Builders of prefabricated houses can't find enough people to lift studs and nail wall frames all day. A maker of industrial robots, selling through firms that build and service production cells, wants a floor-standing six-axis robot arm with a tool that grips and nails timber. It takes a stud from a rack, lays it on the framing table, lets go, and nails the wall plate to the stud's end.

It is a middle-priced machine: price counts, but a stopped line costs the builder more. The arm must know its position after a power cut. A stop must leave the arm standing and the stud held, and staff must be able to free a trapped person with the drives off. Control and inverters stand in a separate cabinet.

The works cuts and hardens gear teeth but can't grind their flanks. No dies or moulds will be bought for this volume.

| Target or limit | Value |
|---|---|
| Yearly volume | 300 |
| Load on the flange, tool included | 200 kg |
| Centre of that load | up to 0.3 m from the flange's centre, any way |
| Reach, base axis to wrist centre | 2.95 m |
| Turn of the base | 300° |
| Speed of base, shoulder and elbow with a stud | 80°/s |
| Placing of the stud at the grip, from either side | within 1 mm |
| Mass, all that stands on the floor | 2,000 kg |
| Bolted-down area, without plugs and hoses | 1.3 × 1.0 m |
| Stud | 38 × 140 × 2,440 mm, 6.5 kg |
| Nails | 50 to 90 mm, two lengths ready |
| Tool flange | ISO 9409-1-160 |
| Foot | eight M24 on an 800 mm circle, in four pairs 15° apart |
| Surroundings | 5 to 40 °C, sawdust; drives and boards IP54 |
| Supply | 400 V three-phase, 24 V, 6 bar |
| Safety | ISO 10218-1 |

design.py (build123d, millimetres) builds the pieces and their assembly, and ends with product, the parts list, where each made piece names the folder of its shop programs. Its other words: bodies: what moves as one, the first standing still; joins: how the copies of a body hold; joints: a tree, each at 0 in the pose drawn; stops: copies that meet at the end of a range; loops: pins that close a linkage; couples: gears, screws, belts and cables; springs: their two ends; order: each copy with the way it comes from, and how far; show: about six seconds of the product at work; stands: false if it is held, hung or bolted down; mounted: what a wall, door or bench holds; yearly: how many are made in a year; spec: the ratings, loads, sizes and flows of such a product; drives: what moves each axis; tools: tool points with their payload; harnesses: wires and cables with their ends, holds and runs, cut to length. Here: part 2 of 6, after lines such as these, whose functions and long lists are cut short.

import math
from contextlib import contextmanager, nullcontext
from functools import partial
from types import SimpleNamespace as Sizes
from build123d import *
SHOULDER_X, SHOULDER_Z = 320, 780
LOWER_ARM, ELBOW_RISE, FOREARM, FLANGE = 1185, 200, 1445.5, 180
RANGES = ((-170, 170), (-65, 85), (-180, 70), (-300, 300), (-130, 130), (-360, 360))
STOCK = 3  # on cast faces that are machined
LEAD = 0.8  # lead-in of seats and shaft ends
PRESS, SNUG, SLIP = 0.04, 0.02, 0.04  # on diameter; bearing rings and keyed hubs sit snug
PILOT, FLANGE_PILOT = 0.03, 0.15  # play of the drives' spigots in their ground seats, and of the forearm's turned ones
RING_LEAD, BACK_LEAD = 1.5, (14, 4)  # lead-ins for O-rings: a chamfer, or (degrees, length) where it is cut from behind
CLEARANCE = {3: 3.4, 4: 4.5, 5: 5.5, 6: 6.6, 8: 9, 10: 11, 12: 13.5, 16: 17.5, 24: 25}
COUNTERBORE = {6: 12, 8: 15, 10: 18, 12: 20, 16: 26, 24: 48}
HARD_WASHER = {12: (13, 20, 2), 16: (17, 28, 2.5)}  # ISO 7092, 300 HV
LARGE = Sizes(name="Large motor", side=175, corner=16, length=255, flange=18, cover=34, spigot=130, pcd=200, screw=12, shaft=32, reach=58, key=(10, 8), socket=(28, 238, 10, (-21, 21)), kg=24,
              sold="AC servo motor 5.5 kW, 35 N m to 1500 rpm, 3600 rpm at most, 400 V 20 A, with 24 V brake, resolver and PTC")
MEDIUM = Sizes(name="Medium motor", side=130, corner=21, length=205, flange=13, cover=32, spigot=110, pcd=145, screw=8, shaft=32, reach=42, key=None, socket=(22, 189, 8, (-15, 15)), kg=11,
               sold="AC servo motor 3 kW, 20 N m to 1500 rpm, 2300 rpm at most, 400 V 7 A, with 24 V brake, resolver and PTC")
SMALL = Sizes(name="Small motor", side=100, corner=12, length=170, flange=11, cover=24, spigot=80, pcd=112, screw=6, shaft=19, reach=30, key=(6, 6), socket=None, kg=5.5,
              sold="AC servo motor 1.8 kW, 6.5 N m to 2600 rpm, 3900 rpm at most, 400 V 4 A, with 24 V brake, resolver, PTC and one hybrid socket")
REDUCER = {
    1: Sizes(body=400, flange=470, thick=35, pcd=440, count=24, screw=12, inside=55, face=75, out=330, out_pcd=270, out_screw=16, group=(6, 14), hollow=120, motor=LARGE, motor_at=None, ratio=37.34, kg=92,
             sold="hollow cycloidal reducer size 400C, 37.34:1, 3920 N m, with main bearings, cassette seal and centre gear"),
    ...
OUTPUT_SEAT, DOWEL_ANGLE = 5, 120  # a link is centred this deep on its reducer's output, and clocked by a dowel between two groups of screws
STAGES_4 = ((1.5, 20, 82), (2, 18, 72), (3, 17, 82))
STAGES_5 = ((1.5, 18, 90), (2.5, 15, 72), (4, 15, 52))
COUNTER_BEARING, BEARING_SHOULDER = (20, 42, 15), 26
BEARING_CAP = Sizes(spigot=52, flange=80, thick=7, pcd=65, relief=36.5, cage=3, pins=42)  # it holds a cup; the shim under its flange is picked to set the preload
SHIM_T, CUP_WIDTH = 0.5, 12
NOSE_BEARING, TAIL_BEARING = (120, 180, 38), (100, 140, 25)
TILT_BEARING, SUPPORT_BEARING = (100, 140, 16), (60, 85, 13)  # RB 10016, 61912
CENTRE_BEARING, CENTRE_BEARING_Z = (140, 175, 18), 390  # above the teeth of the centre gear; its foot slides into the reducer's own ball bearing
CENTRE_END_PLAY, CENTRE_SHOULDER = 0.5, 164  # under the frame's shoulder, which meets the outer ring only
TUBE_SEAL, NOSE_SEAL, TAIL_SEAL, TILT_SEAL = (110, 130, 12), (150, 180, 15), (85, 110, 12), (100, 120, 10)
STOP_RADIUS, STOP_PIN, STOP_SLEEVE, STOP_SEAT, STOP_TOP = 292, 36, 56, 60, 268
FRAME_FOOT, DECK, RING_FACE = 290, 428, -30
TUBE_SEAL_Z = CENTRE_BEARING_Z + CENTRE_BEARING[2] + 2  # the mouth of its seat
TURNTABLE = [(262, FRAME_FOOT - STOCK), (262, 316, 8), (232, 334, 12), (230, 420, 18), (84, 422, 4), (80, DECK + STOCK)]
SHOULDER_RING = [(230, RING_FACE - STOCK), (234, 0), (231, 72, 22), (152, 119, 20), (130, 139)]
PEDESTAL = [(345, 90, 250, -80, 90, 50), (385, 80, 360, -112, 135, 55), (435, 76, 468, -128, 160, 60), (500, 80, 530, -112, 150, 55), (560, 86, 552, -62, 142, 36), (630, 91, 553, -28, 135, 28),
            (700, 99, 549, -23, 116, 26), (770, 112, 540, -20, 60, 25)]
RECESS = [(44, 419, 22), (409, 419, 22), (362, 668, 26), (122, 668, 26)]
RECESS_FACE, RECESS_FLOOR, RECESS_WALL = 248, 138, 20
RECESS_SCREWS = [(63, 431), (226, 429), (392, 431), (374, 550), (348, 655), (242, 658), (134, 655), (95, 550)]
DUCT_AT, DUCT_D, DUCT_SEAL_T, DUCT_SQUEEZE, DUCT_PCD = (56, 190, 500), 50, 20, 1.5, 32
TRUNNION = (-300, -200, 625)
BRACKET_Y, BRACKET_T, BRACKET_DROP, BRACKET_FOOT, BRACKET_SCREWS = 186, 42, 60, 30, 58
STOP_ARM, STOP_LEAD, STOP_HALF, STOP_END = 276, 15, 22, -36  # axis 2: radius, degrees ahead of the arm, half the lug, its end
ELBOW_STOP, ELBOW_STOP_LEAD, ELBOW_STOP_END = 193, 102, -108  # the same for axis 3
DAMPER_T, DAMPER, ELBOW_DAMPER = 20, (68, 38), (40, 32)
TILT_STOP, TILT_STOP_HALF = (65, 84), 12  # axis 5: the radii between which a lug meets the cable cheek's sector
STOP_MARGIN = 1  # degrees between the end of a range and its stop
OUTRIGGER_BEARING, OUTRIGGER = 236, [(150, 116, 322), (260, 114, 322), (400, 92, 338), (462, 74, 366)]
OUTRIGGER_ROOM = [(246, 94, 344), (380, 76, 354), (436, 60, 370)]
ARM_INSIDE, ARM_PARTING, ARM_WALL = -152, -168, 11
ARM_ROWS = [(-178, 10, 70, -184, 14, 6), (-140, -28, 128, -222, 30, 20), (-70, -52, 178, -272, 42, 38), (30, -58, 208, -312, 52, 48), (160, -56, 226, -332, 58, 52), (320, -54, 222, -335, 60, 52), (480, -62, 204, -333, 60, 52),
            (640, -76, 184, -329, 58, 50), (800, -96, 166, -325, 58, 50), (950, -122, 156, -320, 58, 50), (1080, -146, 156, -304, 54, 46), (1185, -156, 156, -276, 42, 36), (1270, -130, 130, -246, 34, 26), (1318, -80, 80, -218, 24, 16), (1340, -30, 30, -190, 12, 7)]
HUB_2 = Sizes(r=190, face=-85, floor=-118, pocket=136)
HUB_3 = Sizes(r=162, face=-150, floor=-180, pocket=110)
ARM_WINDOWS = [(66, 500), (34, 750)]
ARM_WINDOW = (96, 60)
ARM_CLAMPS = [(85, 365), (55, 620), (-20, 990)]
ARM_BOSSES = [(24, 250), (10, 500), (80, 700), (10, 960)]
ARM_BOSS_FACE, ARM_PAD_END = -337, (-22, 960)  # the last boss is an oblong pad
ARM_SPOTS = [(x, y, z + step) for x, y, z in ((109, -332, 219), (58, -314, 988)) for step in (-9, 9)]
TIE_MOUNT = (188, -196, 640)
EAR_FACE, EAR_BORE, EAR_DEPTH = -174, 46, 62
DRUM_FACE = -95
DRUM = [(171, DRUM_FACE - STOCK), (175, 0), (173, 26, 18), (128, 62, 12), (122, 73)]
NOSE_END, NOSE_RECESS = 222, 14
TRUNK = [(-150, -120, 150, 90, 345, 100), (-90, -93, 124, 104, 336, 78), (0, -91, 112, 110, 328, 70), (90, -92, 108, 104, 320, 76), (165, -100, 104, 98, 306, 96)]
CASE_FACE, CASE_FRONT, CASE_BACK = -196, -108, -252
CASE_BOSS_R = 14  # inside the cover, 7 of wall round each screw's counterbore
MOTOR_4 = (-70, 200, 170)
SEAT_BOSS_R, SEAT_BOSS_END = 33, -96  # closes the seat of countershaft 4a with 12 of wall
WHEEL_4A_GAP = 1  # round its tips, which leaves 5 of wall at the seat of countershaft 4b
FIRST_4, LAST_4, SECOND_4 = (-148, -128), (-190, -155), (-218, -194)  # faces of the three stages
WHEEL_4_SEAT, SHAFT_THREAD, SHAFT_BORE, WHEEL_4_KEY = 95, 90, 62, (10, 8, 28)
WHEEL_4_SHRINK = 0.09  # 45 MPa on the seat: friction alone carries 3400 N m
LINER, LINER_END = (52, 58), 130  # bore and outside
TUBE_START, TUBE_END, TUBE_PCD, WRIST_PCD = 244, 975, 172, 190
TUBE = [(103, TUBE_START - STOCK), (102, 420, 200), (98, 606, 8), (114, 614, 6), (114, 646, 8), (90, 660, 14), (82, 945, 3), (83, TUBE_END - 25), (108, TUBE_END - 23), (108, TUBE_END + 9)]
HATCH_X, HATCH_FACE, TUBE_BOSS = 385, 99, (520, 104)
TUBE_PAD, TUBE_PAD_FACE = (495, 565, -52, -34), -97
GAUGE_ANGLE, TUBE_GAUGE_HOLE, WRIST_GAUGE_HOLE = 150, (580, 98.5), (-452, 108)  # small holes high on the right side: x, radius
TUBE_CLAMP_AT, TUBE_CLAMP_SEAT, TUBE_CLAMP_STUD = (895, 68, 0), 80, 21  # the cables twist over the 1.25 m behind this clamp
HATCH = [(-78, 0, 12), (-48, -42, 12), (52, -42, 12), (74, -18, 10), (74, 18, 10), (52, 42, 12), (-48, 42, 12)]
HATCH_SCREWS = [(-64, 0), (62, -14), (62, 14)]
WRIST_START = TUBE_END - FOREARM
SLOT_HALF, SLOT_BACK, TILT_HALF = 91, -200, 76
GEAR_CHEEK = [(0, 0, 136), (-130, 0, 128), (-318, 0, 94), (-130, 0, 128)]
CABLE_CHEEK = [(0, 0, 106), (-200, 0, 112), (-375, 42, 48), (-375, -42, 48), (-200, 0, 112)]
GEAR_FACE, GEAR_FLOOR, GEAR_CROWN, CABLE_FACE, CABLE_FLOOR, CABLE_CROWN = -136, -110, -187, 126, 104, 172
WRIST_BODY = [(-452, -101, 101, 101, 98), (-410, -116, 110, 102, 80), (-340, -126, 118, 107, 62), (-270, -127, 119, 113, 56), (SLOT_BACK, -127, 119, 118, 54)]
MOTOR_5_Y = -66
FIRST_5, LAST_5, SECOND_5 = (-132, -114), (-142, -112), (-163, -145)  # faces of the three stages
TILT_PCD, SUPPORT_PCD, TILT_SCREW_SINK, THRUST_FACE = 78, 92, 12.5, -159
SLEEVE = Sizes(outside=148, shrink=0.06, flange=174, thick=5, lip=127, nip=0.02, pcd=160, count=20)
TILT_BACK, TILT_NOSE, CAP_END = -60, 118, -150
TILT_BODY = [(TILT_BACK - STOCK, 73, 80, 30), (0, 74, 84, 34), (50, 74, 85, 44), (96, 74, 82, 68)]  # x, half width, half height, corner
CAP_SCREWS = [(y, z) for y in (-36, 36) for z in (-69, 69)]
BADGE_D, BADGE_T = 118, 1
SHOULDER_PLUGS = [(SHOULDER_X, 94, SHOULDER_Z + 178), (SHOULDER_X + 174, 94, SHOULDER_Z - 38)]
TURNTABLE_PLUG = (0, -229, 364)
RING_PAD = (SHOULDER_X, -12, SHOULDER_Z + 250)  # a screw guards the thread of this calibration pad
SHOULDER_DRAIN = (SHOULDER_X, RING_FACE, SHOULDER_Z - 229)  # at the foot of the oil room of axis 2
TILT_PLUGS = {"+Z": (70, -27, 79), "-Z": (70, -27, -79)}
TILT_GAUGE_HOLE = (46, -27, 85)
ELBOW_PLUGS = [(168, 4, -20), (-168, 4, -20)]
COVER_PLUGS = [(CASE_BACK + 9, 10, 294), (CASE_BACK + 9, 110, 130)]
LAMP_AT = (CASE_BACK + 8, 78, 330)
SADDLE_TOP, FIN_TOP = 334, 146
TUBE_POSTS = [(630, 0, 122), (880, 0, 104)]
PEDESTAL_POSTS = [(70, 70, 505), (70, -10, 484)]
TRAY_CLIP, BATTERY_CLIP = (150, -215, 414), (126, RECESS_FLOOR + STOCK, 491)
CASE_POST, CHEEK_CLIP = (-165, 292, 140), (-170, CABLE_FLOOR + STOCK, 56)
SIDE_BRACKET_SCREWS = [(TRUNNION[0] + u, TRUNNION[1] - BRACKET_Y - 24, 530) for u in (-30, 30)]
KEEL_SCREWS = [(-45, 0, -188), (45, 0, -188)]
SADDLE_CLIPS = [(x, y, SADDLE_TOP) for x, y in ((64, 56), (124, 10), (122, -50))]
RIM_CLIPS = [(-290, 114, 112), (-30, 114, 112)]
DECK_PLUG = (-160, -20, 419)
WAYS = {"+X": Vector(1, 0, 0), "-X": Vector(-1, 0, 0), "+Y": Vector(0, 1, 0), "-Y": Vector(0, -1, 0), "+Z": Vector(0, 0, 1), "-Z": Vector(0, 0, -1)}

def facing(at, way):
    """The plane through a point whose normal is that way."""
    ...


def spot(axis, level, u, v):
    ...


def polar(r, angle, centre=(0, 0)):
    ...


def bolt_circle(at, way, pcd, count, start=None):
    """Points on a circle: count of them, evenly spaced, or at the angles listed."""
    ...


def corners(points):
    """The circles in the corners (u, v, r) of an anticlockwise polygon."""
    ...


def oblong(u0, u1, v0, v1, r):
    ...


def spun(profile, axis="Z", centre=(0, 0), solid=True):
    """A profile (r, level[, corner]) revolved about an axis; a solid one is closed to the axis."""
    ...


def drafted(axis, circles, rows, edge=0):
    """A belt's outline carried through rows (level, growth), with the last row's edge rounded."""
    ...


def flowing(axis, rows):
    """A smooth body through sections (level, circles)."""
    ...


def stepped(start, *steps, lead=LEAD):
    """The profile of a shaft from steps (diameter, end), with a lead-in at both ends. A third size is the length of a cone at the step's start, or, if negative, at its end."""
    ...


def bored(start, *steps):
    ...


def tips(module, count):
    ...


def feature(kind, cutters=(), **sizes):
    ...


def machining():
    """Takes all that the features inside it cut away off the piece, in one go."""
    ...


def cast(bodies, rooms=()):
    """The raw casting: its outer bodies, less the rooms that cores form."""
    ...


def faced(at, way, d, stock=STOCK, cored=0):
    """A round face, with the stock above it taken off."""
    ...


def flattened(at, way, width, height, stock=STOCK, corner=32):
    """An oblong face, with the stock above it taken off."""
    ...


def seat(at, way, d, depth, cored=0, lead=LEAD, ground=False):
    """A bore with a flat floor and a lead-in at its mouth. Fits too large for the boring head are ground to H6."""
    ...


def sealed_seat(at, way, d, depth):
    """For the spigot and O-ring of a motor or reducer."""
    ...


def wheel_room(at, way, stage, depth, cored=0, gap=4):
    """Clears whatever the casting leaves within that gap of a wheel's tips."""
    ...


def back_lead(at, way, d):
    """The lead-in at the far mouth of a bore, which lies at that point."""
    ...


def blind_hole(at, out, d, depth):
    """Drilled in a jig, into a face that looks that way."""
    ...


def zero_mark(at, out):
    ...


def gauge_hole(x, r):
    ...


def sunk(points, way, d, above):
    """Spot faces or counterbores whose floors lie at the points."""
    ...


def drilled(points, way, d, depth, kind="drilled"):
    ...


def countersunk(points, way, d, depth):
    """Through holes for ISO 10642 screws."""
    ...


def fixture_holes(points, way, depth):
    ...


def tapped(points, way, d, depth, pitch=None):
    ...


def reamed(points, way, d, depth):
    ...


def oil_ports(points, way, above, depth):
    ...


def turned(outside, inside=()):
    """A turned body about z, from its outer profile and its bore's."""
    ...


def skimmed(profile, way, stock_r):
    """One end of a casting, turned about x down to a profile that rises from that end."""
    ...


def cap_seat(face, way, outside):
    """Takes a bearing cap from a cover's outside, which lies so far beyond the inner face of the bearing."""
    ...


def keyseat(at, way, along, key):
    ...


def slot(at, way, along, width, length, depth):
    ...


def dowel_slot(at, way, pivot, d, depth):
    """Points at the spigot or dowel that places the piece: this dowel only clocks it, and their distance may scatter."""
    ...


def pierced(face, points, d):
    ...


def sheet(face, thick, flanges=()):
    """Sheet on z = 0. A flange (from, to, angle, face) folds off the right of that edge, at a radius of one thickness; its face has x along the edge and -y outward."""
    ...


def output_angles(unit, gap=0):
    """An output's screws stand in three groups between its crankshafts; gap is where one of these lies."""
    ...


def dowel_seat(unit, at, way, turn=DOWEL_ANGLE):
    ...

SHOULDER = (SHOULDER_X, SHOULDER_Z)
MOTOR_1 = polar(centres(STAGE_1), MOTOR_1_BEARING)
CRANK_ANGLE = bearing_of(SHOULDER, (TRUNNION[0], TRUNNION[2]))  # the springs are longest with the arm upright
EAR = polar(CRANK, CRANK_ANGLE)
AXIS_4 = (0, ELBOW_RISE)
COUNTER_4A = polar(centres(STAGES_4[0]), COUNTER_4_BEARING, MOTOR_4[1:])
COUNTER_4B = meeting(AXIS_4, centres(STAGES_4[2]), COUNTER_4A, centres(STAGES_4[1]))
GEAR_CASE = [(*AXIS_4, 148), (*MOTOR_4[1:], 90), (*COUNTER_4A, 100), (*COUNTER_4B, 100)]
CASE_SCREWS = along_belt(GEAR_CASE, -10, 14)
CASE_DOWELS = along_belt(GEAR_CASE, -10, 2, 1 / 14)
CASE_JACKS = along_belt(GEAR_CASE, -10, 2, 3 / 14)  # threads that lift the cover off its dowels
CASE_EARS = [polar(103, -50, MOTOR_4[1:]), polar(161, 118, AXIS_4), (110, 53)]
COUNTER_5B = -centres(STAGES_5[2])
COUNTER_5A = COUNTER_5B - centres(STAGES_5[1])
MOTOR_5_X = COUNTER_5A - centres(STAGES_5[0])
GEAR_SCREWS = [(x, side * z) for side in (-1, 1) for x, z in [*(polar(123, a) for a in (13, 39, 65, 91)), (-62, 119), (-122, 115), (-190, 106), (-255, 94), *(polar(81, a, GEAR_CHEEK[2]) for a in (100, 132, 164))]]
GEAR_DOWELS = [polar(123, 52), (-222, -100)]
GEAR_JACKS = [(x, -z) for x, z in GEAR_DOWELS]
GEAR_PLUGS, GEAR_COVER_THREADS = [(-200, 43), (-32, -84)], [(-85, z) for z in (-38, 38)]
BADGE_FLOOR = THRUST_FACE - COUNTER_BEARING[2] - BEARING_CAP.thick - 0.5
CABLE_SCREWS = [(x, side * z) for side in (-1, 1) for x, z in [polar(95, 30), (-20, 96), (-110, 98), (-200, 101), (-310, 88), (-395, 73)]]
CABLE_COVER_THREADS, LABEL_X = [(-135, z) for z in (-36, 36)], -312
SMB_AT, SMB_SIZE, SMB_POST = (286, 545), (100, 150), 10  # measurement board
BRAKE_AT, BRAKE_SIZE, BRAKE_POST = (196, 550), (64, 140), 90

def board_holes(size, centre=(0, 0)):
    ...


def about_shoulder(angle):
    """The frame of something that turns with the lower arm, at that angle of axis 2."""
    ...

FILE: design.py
def make_frame():
    one, two = REDUCER[1], REDUCER[2]
    x, y, z = TRUNNION
    top, motor_y = z - BRACKET_DROP, RING_FACE + two.motor_at
    collar, collar_r, shoulder = CENTRE_BEARING_Z + 3, CENTRE_BEARING[1] / 2, CENTRE_BEARING_Z + CENTRE_BEARING[2] + CENTRE_END_PLAY
    pocket = drafted("Y", corners([(96, 430, 16), (436, 432, 20), (514, 520, 60), (534, 610, 60), (500, 800, 20), (150, 800, 20), (108, 620, 60)]), [(-170, 3), (90, 0), (124, -12)])
    sump = drafted("Y", corners([(200, 392, 20), (335, 396, 60), (440, 446, 20), (440, 490, 20), (200, 490, 20)]), [(-98, -14), (-70, 0), (90, 0), (118, -14)])
    ledge = drafted("Y", oblong(140, 500, 662, 720, 10), [(110, 0), (150, 0)])
    pedestal = flowing("Z", [(level, oblong(*section)) for level, *section in PEDESTAL]).cut(pocket.fuse(sump, ledge))
    recess = drafted("Y", corners(RECESS), [(RECESS_FLOOR - 16, 3), (RECESS_FACE + STOCK, 0)])
    motor_pad = drafted("Z", oblong(MOTOR_1[0] - 92, MOTOR_1[0] + 92, MOTOR_1[1] - 92, MOTOR_1[1] + 92, 30), [(318, -22), (385, 0), (DECK + STOCK, 0)])
    tray = drafted("Z", corners([(-345, 14, 20), (-345, -414, 20), (-170, -414, 60), (230, -300, 90), (330, -90, 30), (100, -100, 30), (-120, -90, 40), (-130, 14, 20)]), [(390, -8), (400, 0), (414, 0)], 6)
    outrigger = Rot(0, 0, OUTRIGGER_BEARING) * flowing("X", [(r, oblong(-half, half, low, 406, 18)) for r, half, low in OUTRIGGER])
    hollow = flowing("X", [(r, oblong(-half, half, low, 392, 8)) for r, half, low in OUTRIGGER_ROOM]).fuse(drafted("Z", oblong(290, 350, -22, 22, 20), [(300, 0), (360, 0)]))
    toe = drafted("Y", corners([(x + 70, 396, 4), (x + 190, 396, 4), (x + 190, 416, 4), (x + 112, 424, 70), (x + 70, 520, 4)]), [(y - BRACKET_Y - 8, 0), (y - BRACKET_Y + 16, 0)])
    cheek = corners([(x - 36, 396, 12), (x + 130, 396, 12), (x + 82, 490, 60), (x + 80, top + STOCK, 5), (x - 80, top + STOCK, 5), (x - 82, 500, 60)])
    cheeks = [drafted("Y", cheek, [(y + side * BRACKET_Y - 24, -1), (y + side * BRACKET_Y - 2, 0), (y + side * BRACKET_Y + 18, -1)]) for side in (-1, 1)]
    cheeks = [body.cut(drafted("Y", oblong(x - 12, x + 42, 428, 500, 22), [(y - 250, 0), (y + 250, 0)])) for body in cheeks]
    reach = STOP_HALF + DAMPER_T
    front = corners([(reach, 214, 6), (reach + 130, 150, 10), (reach + 50, STOP_ARM + 38, 20), (reach, STOP_ARM + 38, 4)])
    back = corners([(-reach - 90, 176, 6), (-reach, 214, 6), (-reach, STOP_ARM + 38, 4), (-reach - 28, STOP_ARM + 38, 10)])
    stops = [about_shoulder(angle + STOP_LEAD) * drafted("Y", shape, [(40, -2), (0, 0), (-76, -2)], 3) for angle, shape in ((RANGES[1][1] + STOP_MARGIN, front), (RANGES[1][0] - STOP_MARGIN, back))]
    pin_boss = spun([(40, FRAME_FOOT - STOCK), (42, 390)], "Z", (STOP_RADIUS, 0))
    drain_boss, drain_well = (Pos(SHOULDER_X, 0, SHOULDER_DRAIN[2]) * drafted("Y", oblong(-half, half, -half, 24, half - 2), [(y0, 0), (y1, 0)]) for half, y0, y1 in ((20, RING_FACE - STOCK + 1, 62), (10, 14, 48)))
    posts = [spun([(11, u, 2), (13, u + 24)], "X", (v, w)) for u, v, w in PEDESTAL_POSTS]
    ring_pad = drafted("Z", oblong(SHOULDER_X - 24, SHOULDER_X + 24, RING_FACE + 4, 36, 6), [(RING_PAD[2] - 26, 2), (RING_PAD[2], 0)], 3)
    duct_boss = spun([(DUCT_D / 2 + 10, DUCT_AT[0], 3), (DUCT_D / 2 + 11, DUCT_AT[0] + 30)], "X", DUCT_AT[1:])
    plug_bosses = [spun([(17, v - 20), (20, v + 20)], "Y", (u, w)) for u, v, w in SHOULDER_PLUGS]
    rooms = [spun([(one.body / 2 - STOCK, 260), (one.body / 2 - STOCK, 316), (204, 326), (215, 336, 10), (214, 406, 14), (collar_r + 18, 407, 5), (collar_r + 13, collar, 2),
                   (collar_r - STOCK, collar), (collar_r - STOCK, TUBE_SEAL_Z - 5), (57, TUBE_SEAL_Z - 5), (57, 460)]),
             spun([(46, 350, 8), (LARGE.spigot / 2 - STOCK, 398), (LARGE.spigot / 2 - STOCK, 460)], "Z", MOTOR_1),
             spun([(two.body / 2 - STOCK, -60), (two.body / 2 - STOCK, -4), (180, 3), (218, 12, 8), (216, 64, 14), (138, 107, 20), (LARGE.spigot / 2 - STOCK, 108), (LARGE.spigot / 2 - STOCK, 170)], "Y", SHOULDER).cut(*plug_bosses),
             drafted("Y", corners([(u, v, r + 8) for u, v, r in RECESS]), [(RECESS_FACE + 30, 1 - RECESS_WALL), (RECESS_FLOOR + STOCK, -2 - RECESS_WALL)], 5),
             drafted("Y", corners([(98, 430, 16), (440, 432, 20), (530, 545, 20), (526, 630, 12), (410, 548, 100), (230, 548, 100), (112, 630, 12)]), [(-170, 3), (120, -1)], 8).cut(drain_boss), drain_well, Rot(0, 0, OUTRIGGER_BEARING) * hollow]
    with BuildPart() as frame, machining():
        cast([spun(TURNTABLE), pedestal, spun(SHOULDER_RING, "Y", SHOULDER), recess, motor_pad, tray, outrigger, *cheeks, toe, *stops, pin_boss, drain_boss, duct_boss, ring_pad, *posts], rooms)
        fixture_holes([(*p, 414) for p in ((-325, -60), (-325, -340), (-80, -365), (100, -300), (270, -140))], "+Z", 26)
        faced((0, 0, FRAME_FOOT), "-Z", 670, cored=one.body - 10)
        sealed_seat((0, 0, FRAME_FOOT), "-Z", one.body, 30)
        tapped(bolt_circle((0, 0, FRAME_FOOT), "-Z", one.pcd, one.count), "-Z", one.screw, 24)
        seat((STOP_RADIUS, 0, FRAME_FOOT), "-Z", STOP_PIN, STOP_SEAT + 1)
        seat((0, 0, collar), "-Z", CENTRE_BEARING[1] + SLIP, shoulder - collar, cored=112, lead=RING_LEAD, ground=True)
        seat((0, 0, shoulder), "-Z", CENTRE_SHOULDER, TUBE_SEAL_Z - shoulder, cored=112, lead=0)
        seat((0, 0, TUBE_SEAL_Z), "-Z", TUBE_SEAL[1], TUBE_SEAL[2] + 1, cored=112, lead=RING_LEAD)
        flattened((*MOTOR_1, DECK), "+Z", 190, 190, corner=10)
        sealed_seat((*MOTOR_1, DECK), "+Z", LARGE.spigot, 14)
        tapped(bolt_circle((*MOTOR_1, DECK), "+Z", LARGE.pcd, 4), "+Z", LARGE.screw, 20)
        for side in (-1, 1):
            flattened((x, y + side * BRACKET_Y, top), "+Z", 230, 66)
        tapped([(x + u * BRACKET_SCREWS, y + v * BRACKET_Y, top) for u in (-1, 1) for v in (-1, 1)], "+Z", 16, 30)
        oil_ports([DECK_PLUG], "+Z", 5, 24)
        faced((SHOULDER_X, RING_FACE, SHOULDER_Z), "-Y", two.flange + 6, cored=two.body - 10)
        sealed_seat((SHOULDER_X, RING_FACE, SHOULDER_Z), "-Y", two.body, 30)
        tapped(bolt_circle((SHOULDER_X, RING_FACE, SHOULDER_Z), "-Y", two.pcd, two.count), "-Y", two.screw, 24)
        flattened((SHOULDER_X, motor_y, SHOULDER_Z + 20), "+Y", 290, 250)
        sealed_seat((SHOULDER_X, motor_y, SHOULDER_Z), "+Y", LARGE.spigot, 14)
        tapped(bolt_circle((SHOULDER_X, motor_y, SHOULDER_Z), "+Y", LARGE.pcd, 4), "+Y", LARGE.screw, 20)
        flattened((226, RECESS_FACE, 546), "+Y", 400, 270)
        tapped([(u, RECESS_FACE, v) for u, v in RECESS_SCREWS], "+Y", 6, 14)
        standoffs = [(u, RECESS_FLOOR, v) for u, v in board_holes(SMB_SIZE, SMB_AT) + board_holes(BRAKE_SIZE, BRAKE_AT)]
        sunk(standoffs, "+Y", 12, 2 * STOCK)  # cut with the cover's face, so that the buttons keep their gap
        tapped(standoffs, "+Y", 3, 8)
        oil_ports([SHOULDER_DRAIN], "-Y", 6, 50)
        zero_mark((-TURNTABLE[0][0], 0, FRAME_FOOT + 8), WAYS["-X"])
        u, v = polar(1, 90 - STOP_LEAD)
        zero_mark((SHOULDER_X + 231 * u, RING_FACE + 6, SHOULDER_Z + 231 * v), (u, 0, v))
        oil_ports(SHOULDER_PLUGS, "+Y", 20, 30)
        oil_ports([TURNTABLE_PLUG], "-Y", 6, 32)
        blind_hole(DUCT_AT, WAYS["-X"], DUCT_D, 48)
        tapped(PEDESTAL_POSTS, "-X", 6, 12)
        tapped([RING_PAD], "+Z", 10, 22)
        tapped([TRAY_CLIP], "+Z", 6, 14)
        tapped([BATTERY_CLIP], "+Y", 6, 10)
        tapped(SIDE_BRACKET_SCREWS, "-Y", 10, 20)
    return frame.part


def arm_section(x0, x1, outer, across, deep, wall=0):
    """The lower arm's eight-sided section; with a wall, the room inside it."""
    x0, x1, outer, inner, lean = x0 + wall, x1 - wall, outer + wall, ARM_INSIDE - wall, (ARM_PARTING - outer) / 25
    r = min(deep * 0.4, 14)
    return corners([(x0 + across, outer, r), (x1 - across, outer, r), (x1 - lean, outer + deep, r), (x1, ARM_PARTING - wall + 2, 4), (x1 - 14, inner, 4), (x0 + 14, inner, 4), (x0, ARM_PARTING - wall + 2, 4), (x0 + lean, outer + deep, r)])


def make_lower_arm():
    hubs = ((HUB_2, REDUCER[2], 0, -CRANK_ANGLE), (HUB_3, REDUCER[3], LOWER_ARM, 0))
    beam = flowing("Z", [(z, arm_section(*row)) for z, *row in ARM_ROWS])
    lower_hub = spun([(HUB_2.r - 1, ARM_PARTING - 3), (HUB_2.r, ARM_PARTING), (HUB_2.r - 3, HUB_2.face - 8, 8), (HUB_2.r - 22, HUB_2.face + OUTPUT_SEAT + STOCK)], "Y")
    upper_hub = spun([(HUB_3.r - 3, ARM_PARTING - 28, 12), (HUB_3.r, ARM_PARTING), (HUB_3.r - 1, HUB_3.face + 1, 4), (HUB_3.r - 24, HUB_3.face + OUTPUT_SEAT + STOCK)], "Y", (0, LOWER_ARM))
    ear = spun([(43, EAR_FACE - STOCK), (44, ARM_PARTING), (41, -96, 8)], "Y", EAR)
    lug = Rot(0, STOP_LEAD, 0) * drafted("Y", oblong(-STOP_HALF, STOP_HALF, STOP_ARM - 38, STOP_ARM + 38, 4), [(ARM_INSIDE - 6, 0), (STOP_END, 0)], 2)
    # A buttress ties the lug of axis 2 into the hub, and the wall behind it is doubled
    foot = corners([(-62, 150, 12), (62, 150, 12), (48, STOP_ARM + 42, 22), (-48, STOP_ARM + 42, 22)])
    buttress = Rot(0, STOP_LEAD, 0) * drafted("Y", foot, [(ARM_INSIDE - 6, 0), (HUB_2.face - 12, -5)])
    doubler = Rot(0, STOP_LEAD, 0) * drafted("Y", foot, [(ARM_INSIDE - 6, 8), (ARM_INSIDE - 2 * ARM_WALL, 0)])
    elbow = Pos(0, 0, LOWER_ARM) * Rot(0, ELBOW_STOP_LEAD, 0)
    elbow_ear = elbow * drafted("Y", corners([(-62, 130, 6), (62, 130, 6), (STOP_HALF + 3, ELBOW_STOP + 23, 6), (-STOP_HALF - 3, ELBOW_STOP + 23, 6)]), [(ARM_PARTING - 26, -1), (ARM_PARTING, 0), (ARM_INSIDE + 1, -0.6)])
    elbow_lug = elbow * drafted("Y", oblong(-STOP_HALF, STOP_HALF, ELBOW_STOP - 21, ELBOW_STOP + 21, 3), [(ARM_INSIDE - 6, 0), (ELBOW_STOP_END, 0)], 2)
    screw_pad = spun([(HUB_3.pocket - 2, HUB_3.floor - STOCK + 1), (HUB_3.pocket + 4, ARM_INSIDE)], "Y", (0, LOWER_ARM))  # carries the elbow's screws where the arm's hollow runs into their pocket
    tie_pad = drafted("Y", oblong(TIE_MOUNT[0] - 14, TIE_MOUNT[0], TIE_MOUNT[2] - 22, TIE_MOUNT[2] + 22, 3), [(TIE_MOUNT[1] - 20, 0), (ARM_PARTING, 0)])
    gate_pad = drafted("Y", oblong(-30, 30, -HUB_2.r - 2, 20 - HUB_2.r, 4), [(ARM_PARTING, 0), (ARM_PARTING + 26, -0.5)])
    bosses = [spun([(13, ARM_BOSS_FACE, 3), (17, -310)], "Y", p) for p in ARM_BOSSES[:-1]]
    bosses.append(drafted("Y", [(*ARM_PAD_END, 13), (*ARM_BOSSES[-1], 13)], [(-310, 4), (ARM_BOSS_FACE, 0)], 3))
    room = flowing("Z", [(z, arm_section(x0, x1, outer, across - 6, deep - 6, ARM_WALL)) for z, x0, x1, outer, across, deep in ARM_ROWS[3:-3]])
    pockets = [spun([(hub.pocket + 7, -370), (hub.pocket, hub.floor - STOCK, 4)], "Y", (0, z)) for hub, _, z, _ in hubs]
    pockets[0] = pockets[0].cut(spun([(40, EAR_FACE - STOCK), (42, -100)], "Y", EAR))
    run, r = (ARM_WINDOW[0] - ARM_WINDOW[1]) / 2, ARM_WINDOW[1] / 2
    windows = [drafted("Y", [(x, z - run, r), (x, z + run, r)], [(-180, 1), (-120, -1)]) for x, z in ARM_WINDOWS]
    with BuildPart() as arm, machining():
        cast([beam, lower_hub, upper_hub, ear, buttress, lug, elbow_ear, elbow_lug, tie_pad, gate_pad, *bosses], [room.cut(doubler, screw_pad), *pockets, *windows])
        fixture_holes([(x, ARM_BOSS_FACE, z) for x, z in ARM_BOSSES], "-Y", 36)
        fixture_holes([(x, ARM_INSIDE, z) for x, z in ARM_BOSSES[1:]], "+Y", 20)
        fixture_holes([spot("Y", HUB_2.face - 12, *ARM_BOSSES[0])], "+Y", 80)
        for hub, unit, z, gap in hubs:
            faced((0, hub.face + OUTPUT_SEAT, z), "+Y", 2 * hub.r)
            seat((0, hub.face + OUTPUT_SEAT, z), "+Y", unit.out, OUTPUT_SEAT, ground=True)
            dowel_seat(unit, (0, hub.face, z), "+Y", gap + DOWEL_ANGLE)
            sunk(bolt_circle((0, hub.floor, z), "+Y", unit.out_pcd, output_angles(unit, gap)), "-Y", HARD_WASHER[unit.out_screw][1] + 2, 2 * STOCK)
            drilled(bolt_circle((0, hub.face, z), "+Y", unit.out_pcd, output_angles(unit, gap)), "+Y", CLEARANCE[unit.out_screw], hub.face - hub.floor + 1)
        faced((EAR[0], EAR_FACE, EAR[1]), "-Y", 96)
        seat((EAR[0], EAR_FACE, EAR[1]), "-Y", EAR_BORE, EAR_DEPTH - 3)
        drilled([(x, ARM_INSIDE, z + v * 20) for x, z in ARM_CLAMPS for v in (-1, 1)], "+Y", CLEARANCE[6], ARM_WALL + 2)
        sunk(ARM_SPOTS, "-Y", 15, 2 * STOCK)
        tapped([*ARM_SPOTS, spot("Y", ARM_BOSS_FACE, *ARM_PAD_END)], "-Y", 6, ARM_WALL + 1)
        tapped([TIE_MOUNT], "+X", 6, 10)
        zero_mark(spot("Y", STOP_END, *polar(STOP_ARM - 31, 90 - STOP_LEAD)), WAYS["+Y"])
        zero_mark(spot("Y", ELBOW_STOP_END, *polar(ELBOW_STOP - 14, 90 - ELBOW_STOP_LEAD, (0, LOWER_ARM))), WAYS["+Y"])
    return arm.part


def make_arm_housing():
    unit, (motor_x, motor_y, motor_z) = REDUCER[3], MOTOR_4
    nose, motor_3 = (NOSE_END, *AXIS_4), (0, DRUM_FACE + unit.motor_at, 0)
    trunk = flowing("X", [(x, oblong(*section)) for x, *section in TRUNK])
    case = drafted("X", GEAR_CASE, [(CASE_FACE - STOCK, 0), (-140, -2), (CASE_FRONT, -20)], 10)
    snout = spun([(88, 112), (117, 150, 20), (115, NOSE_END + STOCK)], "X", AXIS_4)
    motor_pad = drafted("X", oblong(motor_y - 68, motor_y + 68, motor_z - 68, motor_z + 68, 24), [(-135, 2), (motor_x + STOCK, 0)])
    seat_boss = spun([(SEAT_BOSS_R + 2, FIRST_4[1] + 2), (SEAT_BOSS_R, SEAT_BOSS_END, 5)], "X", COUNTER_4A)
    ears = [spun([(20, -184, 3), (20, -160, 3)], "X", p) for p in CASE_EARS]  # hold it on the mill
    keel = drafted("Y", corners([(-110, -188, 10), (110, -188, 10), (130, -90, 10), (-130, -90, 10)]), [(-22, -1), (0, 0), (22, -1)])
    post = Pos(*CASE_POST) * drafted("Y", oblong(-13, 13, -11, 11, 5), [(-20, 1), (0, 0)])
    saddle = drafted("Z", oblong(50, 136, -62, 72, 10), [(270, 2), (SADDLE_TOP, 0)], 4)
    reach = STOP_HALF + DAMPER_T
    stops = [Rot(0, ELBOW_STOP_LEAD - end + side * STOP_MARGIN, 0) * drafted("Y", oblong(*sorted((side * reach, side * (reach + 46))), ELBOW_STOP - 20, ELBOW_STOP + 22, 3), [(-60, 0), (ARM_INSIDE + 9, 0)], 2)
             for end, side in zip(RANGES[2], (1, -1))]
    rooms = [spun([(unit.flange / 2 + 8, -160), (unit.flange / 2 + 7, DRUM_FACE - STOCK), (unit.body / 2 - STOCK, DRUM_FACE - STOCK), (unit.body / 2 - STOCK, -68), (143, -65), (143, -30, 4), (158, -24, 4), (158, 22, 14), (LARGE.spigot / 2 - STOCK, 42), (LARGE.spigot / 2 - STOCK, 110)], "Y").cut(spun([(65, -170), (65, 170)], "X", AXIS_4)),
             spun([(64, -170), (64, -112), (57, -105), (57, 95), (82, 130), (82, 260)], "X", AXIS_4),
             flowing("X", [(x, corners([(-79, 160, 20), (28, 158, 20), (60, low, 14), (y, 154, 30), (y, z, 64), (-79, z, 64)])) for x, y, low, z in ((-100, 112, 118, 322), (0, 99, 128, 314), (104, 94, 124, 303))]),
             drafted("X", GEAR_CASE, [(CASE_FACE - 40, -19), (LAST_4[1] + 2, -19)]),
             drafted("X", GEAR_CASE, [(LAST_4[1], -21), (FIRST_4[1] + 1, -25)]).cut(spun([(84, -170), (86, -100)], "X", AXIS_4), spun([(31, -170), (32, -100)], "X", COUNTER_4B), spun([(196, -160), (196, 60)], "Y")),
             drafted("X", [(*COUNTER_4A, tips(*STAGES_4[0][::2]) / 2 + WHEEL_4A_GAP - STOCK), (motor_y, motor_z, 58)], [(-160, 0), (FIRST_4[1] + 2, 0)]),
             spun([(MEDIUM.spigot / 2 - STOCK, -140), (MEDIUM.spigot / 2 - STOCK, -40)], "X", MOTOR_4[1:]).cut(seat_boss)]
    with BuildPart() as housing, machining():
        cast([trunk, spun(DRUM, "Y"), case, snout, motor_pad, seat_boss, keel, saddle, post, *ears, *stops], rooms)
        fixture_holes([(-160, *p) for p in CASE_EARS], "+X", 26)
        faced((0, DRUM_FACE, 0), "-Y", unit.flange + 12, cored=unit.body - 10)
        sealed_seat((0, DRUM_FACE, 0), "-Y", unit.body, 30)
        tapped(bolt_circle((0, DRUM_FACE, 0), "-Y", unit.pcd, unit.count), "-Y", unit.screw, 24)
        flattened(motor_3, "+Y", 184, 184, corner=25)
        sealed_seat(motor_3, "+Y", LARGE.spigot, 14)
        tapped(bolt_circle(motor_3, "+Y", LARGE.pcd, 4), "+Y", LARGE.screw, 20)
        flattened((CASE_FACE, 72, 220), "-X", 470, 360)
        wheel_room((CASE_FACE, *AXIS_4), "-X", STAGES_4[2], LAST_4[1] + 3 - CASE_FACE, cored=126)
        wheel_room((LAST_4[1], *COUNTER_4A), "-X", STAGES_4[0], FIRST_4[1] + 3 - LAST_4[1], gap=WHEEL_4A_GAP)
        seat((LAST_4[1], *COUNTER_4B), "-X", tips(*STAGES_4[2][:2]) + 9, 3, lead=0)
        seat((LAST_4[1] + 3, *AXIS_4), "-X", TAIL_BEARING[1], TAIL_BEARING[2] - 1, cored=126, ground=True)
        seat((FIRST_4[1] + 3, *COUNTER_4A), "-X", COUNTER_BEARING[1], COUNTER_BEARING[2])
        seat((LAST_4[1] + 3, *COUNTER_4B), "-X", COUNTER_BEARING[1], COUNTER_BEARING[2])
        sunk([(FIRST_4[1] + 20, *COUNTER_4A), (LAST_4[1] + 20, *COUNTER_4B)], "-X", 35, 2)
        tapped([(CASE_FACE, *p) for p in CASE_SCREWS], "-X", 8, 18)
        reamed([(CASE_FACE, *p) for p in CASE_DOWELS], "-X", 8, 12)
        faced(nose, "+X", 240, cored=160)
        seat(nose, "+X", 200, NOSE_RECESS, cored=160)
        seat((NOSE_END - NOSE_RECESS, *AXIS_4), "+X", NOSE_BEARING[1], NOSE_SEAL[2] + 2 + NOSE_BEARING[2], cored=160, ground=True)
        flattened((motor_x, motor_y + 4, motor_z), "+X", 148, 144, corner=25)
        sealed_seat(MOTOR_4, "+X", MEDIUM.spigot, 14)
        tapped(bolt_circle(MOTOR_4, "+X", MEDIUM.pcd, 4), "+X", MEDIUM.screw, 16)
        oil_ports([ELBOW_PLUGS[0]], "+X", 12, 30)
        oil_ports([ELBOW_PLUGS[1]], "-X", 12, 30)
        tapped(KEEL_SCREWS, "-Z", 10, 20)
        tapped(SADDLE_CLIPS, "+Z", 6, 12)
        tapped([CASE_POST], "+Y", 6, 12)
        u, v = polar(1, 90 - ELBOW_STOP_LEAD)
        zero_mark((DRUM[0][0] * u, DRUM_FACE + 6, DRUM[0][0] * v), (u, 0, v))
        zero_mark((NOSE_END - 6, 0, ELBOW_RISE + 115), WAYS["+Z"])
    return housing.part


def make_housing_cover():
    floor, crown = SECOND_4[0] - 3, CASE_BACK + 8
    shell = drafted("X", GEAR_CASE, [(CASE_FACE + STOCK, 0), (CASE_FACE - 24, -1), (crown, -22)], 16)
    boss = spun([(70, CASE_BACK, 5), (84, crown + 2)], "X", AXIS_4)
    room = drafted("X", GEAR_CASE, [(CASE_FACE + STOCK, -18), (floor + 1, -19)], 2)
    room = room.cut(*(spun([(CASE_BOSS_R + 1, floor - 5), (CASE_BOSS_R, CASE_FACE + 2 * STOCK)], "X", p) for p in CASE_SCREWS + CASE_JACKS + CASE_DOWELS))
    dish = drafted("X", [(*AXIS_4, 112), (190, 150, 40)], [(floor + 5, 0), (crown + 8, -8)], 3).cut(spun([(70, crown), (66, floor - 5)], "X", AXIS_4))
    dish = dish.cut(*(spun([(48, crown), (44, floor + 6)], "X", centre) for centre in (COUNTER_4A, COUNTER_4B)))
    with BuildPart() as cover, machining():
        cast([shell, boss], [room, dish, spun([(46, CASE_BACK - 30), (47, floor + 2)], "X", AXIS_4)])
        flattened((CASE_FACE, 72, 220), "+X", 470, 360)
        seat((floor - 5, *AXIS_4), "+X", TAIL_SEAL[1], TAIL_SEAL[2] + 2, cored=92)
        for centre in (COUNTER_4A, COUNTER_4B):
            cap_seat((floor, *centre), "-X", floor - crown)
        wheel_room((CASE_FACE, *COUNTER_4B), "+X", STAGES_4[1], CASE_FACE - floor)
        tapped([(CASE_FACE, *p) for p in CASE_JACKS], "+X", 8, 24)
        placing, clocking = ((CASE_FACE, *p) for p in CASE_DOWELS)
        reamed([placing], "+X", 8, 12)
        dowel_slot(clocking, "+X", placing, 8, 10)
        drilled([(CASE_FACE, *p) for p in CASE_SCREWS], "+X", CLEARANCE[8], 22)
        sunk([(CASE_FACE - 21, *p) for p in CASE_SCREWS + CASE_JACKS], "-X", COUNTERBORE[8], 24)
        oil_ports(COVER_PLUGS, "-X", 3, 30)
        tapped([LAMP_AT], "-X", 8, 12)
    return cover.part


def make_axis_4_shaft():
    """Cast hollow, and turned outside, all but the flange's rim."""
    back, shoulder = CASE_BACK + 2, NOSE_END - NOSE_RECESS - NOSE_SEAL[2] - 2
    thread_end, relief, wheel = LAST_4[0] - 20, (LAST_4[0] - 4, LAST_4[0] + 1), LAST_4[1]
    steps = stepped(back, (TAIL_SEAL[0], thread_end), (SHAFT_THREAD, LAST_4[0] + 1), (WHEEL_4_SEAT + WHEEL_4_SHRINK, wheel, 1), (TAIL_BEARING[0] + SNUG, wheel + 32, 1), (102, shoulder - 42),
                    (NOSE_BEARING[0] + SNUG, shoulder, 4), (NOSE_SEAL[0], NOSE_END + 2, 2.5), (206, TUBE_START), lead=2)
    raw = [(47, back - STOCK), (53, LAST_4[0]), (54, shoulder - 52), (63, shoulder - 45), (63, shoulder - 6), (78, shoulder - 3), (78, NOSE_END - 1), (103, NOSE_END - 1), (103, TUBE_START + 3), (68, TUBE_START + 3), (68, TUBE_START + 9)]
    with BuildPart() as shaft, machining():
        cast([spun(raw, "X")], [spun([(SHAFT_BORE / 2, back - 50), (SHAFT_BORE / 2, 140), (45, 220), (45, TUBE_START + 60)], "X")])
        skimmed(steps[:-3], "-X", 110)
        seat((back, 0, 0), "-X", SHAFT_BORE + 4, 20, cored=SHAFT_BORE)
        skimmed([(65 - FLANGE_PILOT / 2 - LEAD, TUBE_START + 6), (65 - FLANGE_PILOT / 2, TUBE_START + 6 - LEAD), (65 - FLANGE_PILOT / 2, TUBE_START)], "+X", 110)
        feature("relief", [facing((0, 0, 0), "+X") * sleeve(SHAFT_THREAD - 3, SHAFT_THREAD + 1, *relief)], d=SHAFT_THREAD - 3, z0=relief[0], z1=relief[1])  # DIN 76 B
        feature("thread", d=SHAFT_THREAD, pitch=2, start=thread_end, end=LAST_4[0] - 1)
        keyseat((sum(LAST_4) / 2 + 1, 0, (WHEEL_4_SEAT + WHEEL_4_SHRINK) / 2), "+Z", "+X", WHEEL_4_KEY)
        zero_mark((NOSE_END + 8, 0, 103), WAYS["+Z"])
        drilled(bolt_circle((TUBE_START, 0, 0), "+X", TUBE_PCD, 16), "+X", CLEARANCE[10], 22)
    return shaft.part


def make_shaft_liner():
    """Keeps the twisting cables off the shaft's cored bore."""
    with BuildPart() as liner:
        add(sleeve(*LINER, CASE_BACK + 6, LINER_END))
    return liner.part


def make_liner_mouth():
    """Holds the liner in the shaft's end, and leads the cables in over a flare."""
    back, (bore, outside) = CASE_BACK + 2, LINER
    flare = [(bore / 2 + 10, back - 10), (bore / 2 + 3, back - 7), (bore / 2, back)]
    with BuildPart() as mouth:
        turned(stepped(back - 10, (82, back), (SHAFT_BORE + 4 + 2 * PRESS, back + 19)), flare + bored(back, (bore, back + 4), (outside - 4 * PRESS, back + 19))[2:])
    return mouth.part

def make_forearm_tube():
    foot, flange, back = TUBE[0][0], TUBE[-1][0], TUBE_END - 21
    hatch = corners([(HATCH_X + x, z, r) for x, z, r in HATCH])
    pads = drafted("Y", hatch, [(-HATCH_FACE - STOCK - 2, 2), (0, 8), (HATCH_FACE + STOCK + 2, 2)])
    posts = [spun([(17, 70), (15, z + STOCK, 2)], "Z", (x, 0)) for x, _, z in TUBE_POSTS]
    room = spun([(62, TUBE_START - 50), (62, TUBE_START + 30, 6), (92, TUBE_START + 44, 14), (89, 610, 40), (79, 665, 40), (73, TUBE_END - 40, 20), (62, TUBE_END - 20, 10), (62, TUBE_END + 60)], "X")
    bosses = spun([(14, -TUBE_BOSS[1], 2), (20, 0), (14, TUBE_BOSS[1], 2)], "Y", (TUBE_BOSS[0], 0))
    low_pad = drafted("Y", oblong(*TUBE_PAD, 8), [(TUBE_PAD_FACE + 20, 2), (TUBE_PAD_FACE, 0)], 2)
    clamp_x, clamp_y, _ = TUBE_CLAMP_AT
    room = room.cut(drafted("Y", oblong(clamp_x - 31, clamp_x + 31, -13, 13, 6), [(clamp_y, 0), (clamp_y + 14, 3)]))
    window = drafted("Y", oblong(HATCH_X - 48, HATCH_X + 48, -28, 28, 20), [(-130, -1), (0, 3), (130, -1)])
    with BuildPart() as tube, machining():
        cast([spun(TUBE, "X"), pads, bosses, low_pad, *posts], [room, window])
        skimmed([(75 - FLANGE_PILOT / 2 - LEAD, TUBE_END + 6), (75 - FLANGE_PILOT / 2, TUBE_END + 6 - LEAD), (75 - FLANGE_PILOT / 2, TUBE_END), (flange - LEAD, TUBE_END), (flange + LEAD, TUBE_END - 2 * LEAD)], "+X", 112)
        skimmed([(foot - LEAD, TUBE_START), (foot + LEAD, TUBE_START + 2 * LEAD)], "-X", 112)
        seat((TUBE_START, 0, 0), "-X", 130, 8, cored=124)
        tapped(bolt_circle((TUBE_START, 0, 0), "-X", TUBE_PCD, 16), "-X", 10, 20)
        drilled(bolt_circle((TUBE_END, 0, 0), "+X", WRIST_PCD, 12), "+X", CLEARANCE[12], 26)
        feature("back face", [spun([(84, back - 7), (flange + LEAD, back - 7), (flange + LEAD, back + 2 * LEAD), (flange - LEAD, back), (84, back)], "X", solid=False)], x=back, r=84, top=flange, broken=True)
        for side, way in ((1, "+Y"), (-1, "-Y")):
            flattened((HATCH_X, side * HATCH_FACE, 0), way, 176, 120, stock=STOCK + 2)
            tapped([(HATCH_X + x, side * HATCH_FACE, z) for x, z in HATCH_SCREWS], way, 6, 16)
            tapped([(TUBE_BOSS[0], side * TUBE_BOSS[1], 0)], way, 6, 8)
        clamp_studs = [(clamp_x + u, TUBE_CLAMP_SEAT, 0) for u in (-20, 20)]
        sunk(clamp_studs, "+Y", 18, 6)
        drilled(clamp_studs, "+Y", 7, TUBE_CLAMP_SEAT - clamp_y + 1)
        for post in TUBE_POSTS:
            flattened(post, "+Z", 48, 48, corner=10)
        tapped(TUBE_POSTS, "+Z", 6, 14)
        gauge_hole(*TUBE_GAUGE_HOLE)
    return tube.part


def make_wrist_housing():
    start, motor, shoulder = (WRIST_START, 0, 0), (MOTOR_5_X, MOTOR_5_Y, 0), GEAR_FLOOR + TILT_BEARING[2]
    body = flowing("X", [(x, oblong(y0, y1, -half, half, r)) for x, y0, y1, half, r in WRIST_BODY])
    collar = spun([(108, WRIST_START - STOCK), (108, WRIST_START + 34, 8), (92, WRIST_START + 56)], "X")
    gear_cheek = drafted("Y", GEAR_CHEEK, [(GEAR_FACE - STOCK, 0), (-SLOT_HALF - 13, -1), (-SLOT_HALF, -36)])
    cable_cheek = drafted("Y", CABLE_CHEEK, [(CABLE_FACE + STOCK, 0), (SLOT_HALF + 10, -1), (SLOT_HALF, -18)])
    hubs = [spun([(92, -SLOT_HALF - 4), (80, -TILT_HALF - 2)], "Y"), spun([(58, TILT_HALF + 2), (62, SLOT_HALF + 4)], "Y"),
            spun([(SEAT_BOSS_R, -SLOT_HALF - 4), (SEAT_BOSS_R - 3, 5 - SLOT_HALF, 2)], "Y", (COUNTER_5B, 0))]
    fins = [drafted("Z", oblong(-262, -212, -20, 20, 8), [(side * 100, 2), (side * FIN_TOP, 0)], 3) for side in (-1, 1)]  # hold it on the mill
    pads = [drafted("Z", oblong(x - 12, x + 12, y - 11, y + 10, 4), [(z - 17, 0), (z, 0)]) for x, y, z in RIM_CLIPS]
    flank = [polar(TILT_STOP_HALF, RANGES[4][1] + STOP_MARGIN + 90, polar(r, RANGES[4][1] + STOP_MARGIN)) for r in (50, TILT_STOP[1] - 1)]
    sector = drafted("Y", corners([(*flank[0], 2), (*flank[1], 2), (-TILT_STOP[1], 0, 20), *((u, -v, 2) for u, v in flank[::-1])]), [(TILT_HALF + 2.5, 0), (SLOT_HALF + 4, 0)])
    rooms = [drafted("Y", [(0, 0, 111), (COUNTER_5B, 0, 98), (MOTOR_5_X, 0, 63), (COUNTER_5B, 0, 98)], [(GEAR_FACE - 30, 1), (GEAR_FLOOR - 1, 0)]),
             drafted("Y", CABLE_CHEEK, [(CABLE_FACE + 30, -19), (CABLE_FLOOR + STOCK, -20)]),
             drafted("Y", corners([(MOTOR_5_X - 72, -70, 18), (SLOT_BACK - 14, -70, 18), (SLOT_BACK - 14, 88, 10), (-290, 84, 60), (MOTOR_5_X - 72, 69, 18)]), [(CABLE_FLOOR + 8, 0), (MOTOR_5_Y + STOCK, 0)]),
             flowing("X", [(WRIST_START + 22, oblong(-58, 58, -62, 62, 54)), (-400, oblong(-60, 76, -88, 88, 52)), (-330, oblong(-62, 84, -96, 96, 40)), (SLOT_BACK - 12, oblong(-62, 84, -102, 102, 34))]),
             spun([(68, WRIST_START - 40), (68, WRIST_START + 50)], "X"),
             spun([(TILT_SEAL[1] / 2 - STOCK, -130), (TILT_SEAL[1] / 2 - STOCK, -60)], "Y"), spun([(30, 60), (30, 120)], "Y"),
             spun([(MEDIUM.spigot / 2 - STOCK, -120), (MEDIUM.spigot / 2 - STOCK, -60)], "Y", (MOTOR_5_X, 0))]
    with BuildPart() as wrist, machining():
        cast([body, collar, gear_cheek, cable_cheek, *hubs, sector, *fins, *pads], rooms)
        fixture_holes([(-210, y, side * (FIN_TOP - 9)) for y in (-9, 9) for side in (-1, 1)], "+X", 56)
        fixture_holes([(-250, 22, side * (FIN_TOP - 19)) for side in (-1, 1)], "+Y", 46)
        faced(start, "-X", 226, cored=130)
        seat(start, "-X", 150, 8, cored=134)
        tapped(bolt_circle(start, "-X", WRIST_PCD, 12), "-X", 12, 28)
        flattened((-138, GEAR_FACE, 0), "-Y", 590, 300)
        wheel_room((0, GEAR_FACE, 0), "-Y", STAGES_5[2], GEAR_FLOOR - GEAR_FACE, cored=112)
        wheel_room((COUNTER_5A, GEAR_FACE, 0), "-Y", STAGES_5[0], GEAR_FLOOR - GEAR_FACE)
        seat((COUNTER_5B, GEAR_FLOOR - 4, 0), "-Y", tips(*STAGES_5[2][:2]) + 8, 4, lead=0)
        seat((0, GEAR_FLOOR, 0), "-Y", SLEEVE.outside, TILT_BEARING[2], cored=112, ground=True)
        tapped(bolt_circle((0, GEAR_FLOOR, 0), "+Y", SLEEVE.pcd, SLEEVE.count), "-Y", 5, 12.5)
        seat((0, shoulder, 0), "-Y", TILT_SEAL[1], -TILT_HALF - 1 - shoulder, cored=112)
        for x in (COUNTER_5A, COUNTER_5B):
            seat((x, GEAR_FLOOR, 0), "-Y", COUNTER_BEARING[1], COUNTER_BEARING[2] - 1)
        sunk([(x, GEAR_FLOOR + COUNTER_BEARING[2], 0) for x in (COUNTER_5A, COUNTER_5B)], "-Y", 35, 1)
        seat((MOTOR_5_X, GEAR_FLOOR - 2, 0), "-Y", MEDIUM.spigot, MOTOR_5_Y - GEAR_FLOOR + STOCK + 3, cored=MEDIUM.spigot - 2 * STOCK, lead=0, ground=True)
        back_lead(motor, "-Y", MEDIUM.spigot)
        tapped([(x, GEAR_FACE, z) for x, z in GEAR_SCREWS], "-Y", 8, 19)
        reamed([(x, GEAR_FACE, z) for x, z in GEAR_DOWELS], "-Y", 8, 12)
        flattened((-158, CABLE_FACE, 0), "+Y", 570, 250)
        flattened(motor, "+Y", 136, 136, corner=25)
        tapped(bolt_circle(motor, "+Y", MEDIUM.pcd, 4), "+Y", MEDIUM.screw, 20)
        faced((0, CABLE_FLOOR, 0), "+Y", 116, cored=58)
        seat((0, CABLE_FLOOR, 0), "+Y", 68, CABLE_FLOOR - TILT_HALF - 1, cored=58)
        tapped(bolt_circle((0, CABLE_FLOOR, 0), "+Y", SUPPORT_PCD, 6), "+Y", 8, 17)
        tapped([(x, CABLE_FACE, z) for x, z in CABLE_SCREWS], "+Y", 6, 12)
        tapped(RIM_CLIPS, "+Z", 6, 11)
        tapped([CHEEK_CLIP], "+Y", 6, 10)
        gauge_hole(*WRIST_GAUGE_HOLE)
        zero_mark((CABLE_CHEEK[0][2] - 1, SLOT_HALF + 14, 0), WAYS["+X"])
    return wrist.part


def make_gear_cover():
    floor = SECOND_5[0] - 2
    shell = drafted("Y", GEAR_CHEEK, [(GEAR_FACE + STOCK, 0), (GEAR_FACE - 12, -1), (GEAR_FACE - 32, -17), (GEAR_CROWN, -42)], 20)
    room = drafted("Y", [(0, 0, 111), (COUNTER_5B, 0, 101), (MOTOR_5_X, 0, 63), (COUNTER_5B, 0, 101)], [(GEAR_FACE + STOCK, 0.5), (LAST_5[0] - 2, 0), (floor + 1, -6)])
    with BuildPart() as cover, machining():
        boss = spun([(48, floor - 12), (44, THRUST_FACE)], "Y")
        cast([shell], [room.cut(boss), spun([(70, floor - 10, 4), (80, floor + 2)], "Y").cut(boss)])
        flattened((-138, GEAR_FACE, 0), "+Y", 590, 300)
        wheel_room((0, GEAR_FACE, 0), "+Y", STAGES_5[2], GEAR_FACE - LAST_5[0] + 3, cored=200)
        wheel_room((COUNTER_5B, GEAR_FACE, 0), "+Y", STAGES_5[1], GEAR_FACE - floor)
        tapped([(x, GEAR_FACE, z) for x, z in GEAR_JACKS], "+Y", 8, 17)
        placing, clocking = ((x, GEAR_FACE, z) for x, z in GEAR_DOWELS)
        reamed([placing], "+Y", 8, 12)
        dowel_slot(clocking, "+Y", placing, 8, 10)
        drilled([(x, GEAR_FACE, z) for x, z in GEAR_SCREWS], "+Y", CLEARANCE[8], 16)
        sunk([(x, GEAR_FACE - 14, z) for x, z in GEAR_SCREWS], "-Y", 18, 28)
        sunk([(x, GEAR_FACE - 13, z) for x, z in GEAR_JACKS + GEAR_DOWELS[:1]], "-Y", 12, 29)
        slot((LABEL_X, GEAR_CROWN, 0), "-Y", WAYS["+Z"], 30, 52, 1)
        seat((0, GEAR_CROWN, 0), "-Y", BADGE_D + 2, BADGE_FLOOR - GEAR_CROWN)
        cap_seat((0, THRUST_FACE, 0), "-Y", THRUST_FACE - BADGE_FLOOR)
        for x in (COUNTER_5A, COUNTER_5B):
            cap_seat((x, floor, 0), "-Y", floor - GEAR_CROWN)
        tapped([(x, GEAR_CROWN, z) for x, z in GEAR_COVER_THREADS], "-Y", 6, 12)
        oil_ports([(x, GEAR_CROWN + 6, z) for x, z in GEAR_PLUGS], "-Y", 7, 23)
    return cover.part


def make_bearing_cap():
    """The cup's back lies on z = 0, and so does the underside of the flange; the cage runs in the relief."""
    cap = BEARING_CAP
    with BuildPart() as lid, machining():
        turned(stepped(-CUP_WIDTH, (cap.spigot - SNUG / 2, 0), (cap.flange, cap.thick), lead=0.5))
        seat((0, 0, -CUP_WIDTH), "-Z", COUNTER_BEARING[1], CUP_WIDTH)
        sunk([(0, 0, cap.cage)], "-Z", cap.relief, cap.cage)
        drilled(bolt_circle((0, 0, cap.thick), "+Z", cap.pins, 2, 20), "+Z", 4, 3)  # a pin spanner breaks its sealant
        countersunk(bolt_circle((0, 0, cap.thick), "+Z", cap.pcd, 3), "+Z", 6, cap.thick + 1)
    return lid.part


def make_shim_washer():
    with BuildPart() as shim:
        face = pierced(Face(Wire.make_circle(BEARING_CAP.flange / 2)), [(0, 0)], BEARING_CAP.spigot + 0.4)
        sheet(pierced(face, [polar(BEARING_CAP.pcd / 2, 60 + 120 * k) for k in range(3)], CLEARANCE[6]), SHIM_T)
    return shim.part


def make_badge():
    with BuildPart() as badge:
        sheet(Face(Wire.make_circle(BADGE_D / 2)), BADGE_T)
    return badge.part


def make_cable_cover():
    shell = drafted("Y", CABLE_CHEEK, [(CABLE_FACE - STOCK, 0), (CABLE_FACE + 24, -2), (CABLE_CROWN, -20)], 14)
    room = drafted("Y", CABLE_CHEEK, [(CABLE_FACE - STOCK, -19), (CABLE_FACE + 28, -20), (CABLE_CROWN - 5, -27)], 6)
    room = room.cut(*(spun([(8, CABLE_CROWN - 13, 3), (14, CABLE_CROWN - 4)], "Y", p) for p in CABLE_COVER_THREADS))
    with BuildPart() as cover, machining():
        cast([shell], [room])
        flattened((-158, CABLE_FACE, 0), "-Y", 570, 250)
        drilled([(x, CABLE_FACE, z) for x, z in CABLE_SCREWS], "-Y", CLEARANCE[6], 24)
        sunk([(x, CABLE_FACE + 21, z) for x, z in CABLE_SCREWS], "+Y", COUNTERBORE[6], 25)
        tapped([(x, CABLE_CROWN, z) for x, z in CABLE_COVER_THREADS], "+Y", 6, 7)
    return cover.part


def make_tilt_housing():
    unit = REDUCER[6]
    nose, motor = (TILT_NOSE, 0, 0), (TILT_NOSE - unit.motor_at, 0, 0)
    body = flowing("X", [(x, oblong(-w, w, -h, h, r)) for x, w, h, r in TILT_BODY])
    collar = spun([(70, 80), (88, 90, 5), (88, TILT_NOSE + STOCK)], "X")
    hubs = spun([(54, -TILT_HALF - STOCK), (57, 0), (54, TILT_HALF + STOCK)], "Y")
    stop = drafted("Y", oblong(TILT_STOP[0], TILT_STOP[1] + 14, -TILT_STOP_HALF, TILT_STOP_HALF, 2), [(60, 0), (SLOT_HALF - 2, 0)])
    lugs = [drafted("Z", oblong(84, 110, -13, 13, 5), [(side * 70, 1), (side * 104, 0)], 2) for side in (-1, 1)]  # hold it on the mill
    rooms = [drafted("X", oblong(-57, 57, -57, 57, 18), [(TILT_BACK - 40, 1), (motor[0] - STOCK, 0)]),
             spun([(SMALL.spigot / 2 - STOCK, 40), (SMALL.spigot / 2 - STOCK, 84), (62, 88), (unit.body / 2 - STOCK, 94), (unit.body / 2 - STOCK, 160)], "X")]
    with BuildPart() as tilt, machining():
        cast([body, collar, hubs, stop, *lugs], rooms)
        fixture_holes([(112, 0, side * 96) for side in (-1, 1)], "+X", 30)
        faced(nose, "+X", 186, cored=128)
        seat(nose, "+X", unit.body, unit.inside + 1, cored=122, lead=RING_LEAD, ground=True)
        seat((90, 0, 0), "+X", SMALL.spigot, 32, cored=SMALL.spigot - 2 * STOCK, lead=0, ground=True)
        back_lead(motor, "+X", SMALL.spigot)
        tapped(bolt_circle(nose, "+X", unit.pcd, unit.count), "+X", unit.screw, 18)
        flattened((TILT_BACK, 0, 0), "-X", 180, 190)
        flattened(motor, "-X", 110, 110, corner=25)
        tapped(bolt_circle(motor, "-X", SMALL.pcd, 4), "-X", SMALL.screw, 12)
        tapped([(TILT_BACK, *p) for p in CAP_SCREWS], "-X", 6, 14)
        for side, way in ((-1, "-Y"), (1, "+Y")):
            faced((0, side * TILT_HALF, 0), way, 120)
        seat((0, -TILT_HALF, 0), "-Y", 44, 6)
        tapped(bolt_circle((0, -TILT_HALF, 0), "-Y", TILT_PCD, 10), "-Y", 12, 22)
        seat((0, TILT_HALF, 0), "+Y", SUPPORT_BEARING[1], SUPPORT_BEARING[2])
        seat((0, TILT_HALF - SUPPORT_BEARING[2], 0), "+Y", 76, 8, lead=0)
        for way, port in TILT_PLUGS.items():
            oil_ports([port], way, 8, 18)
            drilled([Vector(port) + (4.5, 0, 0)], way, 5, 52)  # on into the room between motor and reducer
        blind_hole(TILT_GAUGE_HOLE, WAYS["+Z"], 8, 8)
        zero_mark((TILT_NOSE - 6, 88, 0), WAYS["+Y"])  # serves axes 5 and 6
    return tilt.part


def make_tilt_cap():
    _, w, h, r = TILT_BODY[0]
    shell = drafted("X", oblong(-w, w, -h, h, r + 8), [(TILT_BACK + STOCK, 0), (CAP_END, -6)], 28)
    room = drafted("X", oblong(6 - w, w - 6, -59, 59, 26), [(TILT_BACK + 30, 1), (CAP_END + 7, -6)], 18)
    bay = drafted("X", oblong(-21, 21, -73, 73, 10), [(TILT_BACK + 30, 1), (CAP_END + 20, -6)], 3)
    panels = drafted("X", oblong(-24, 24, -h - 2, h + 2, 7), [(TILT_BACK + STOCK, 0), (CAP_END + 32, -4)])
    flutes = [drafted("X", [(y, z, 7), (y, 1.4 * z, 8)], [(TILT_BACK - 12, 0), (CAP_END - 5, 1.8)]) for y, z in CAP_SCREWS]
    with BuildPart() as cap, machining():
        cast([shell.cut(*flutes), panels], [room, bay])
        flattened((TILT_BACK, 0, 0), "+X", 180, 190)
        drilled([(TILT_BACK, *p) for p in CAP_SCREWS], "+X", CLEARANCE[6], 13)
        sunk([(TILT_BACK - 10, *p) for p in CAP_SCREWS], "-X", COUNTERBORE[6], 3)
    return cap.part
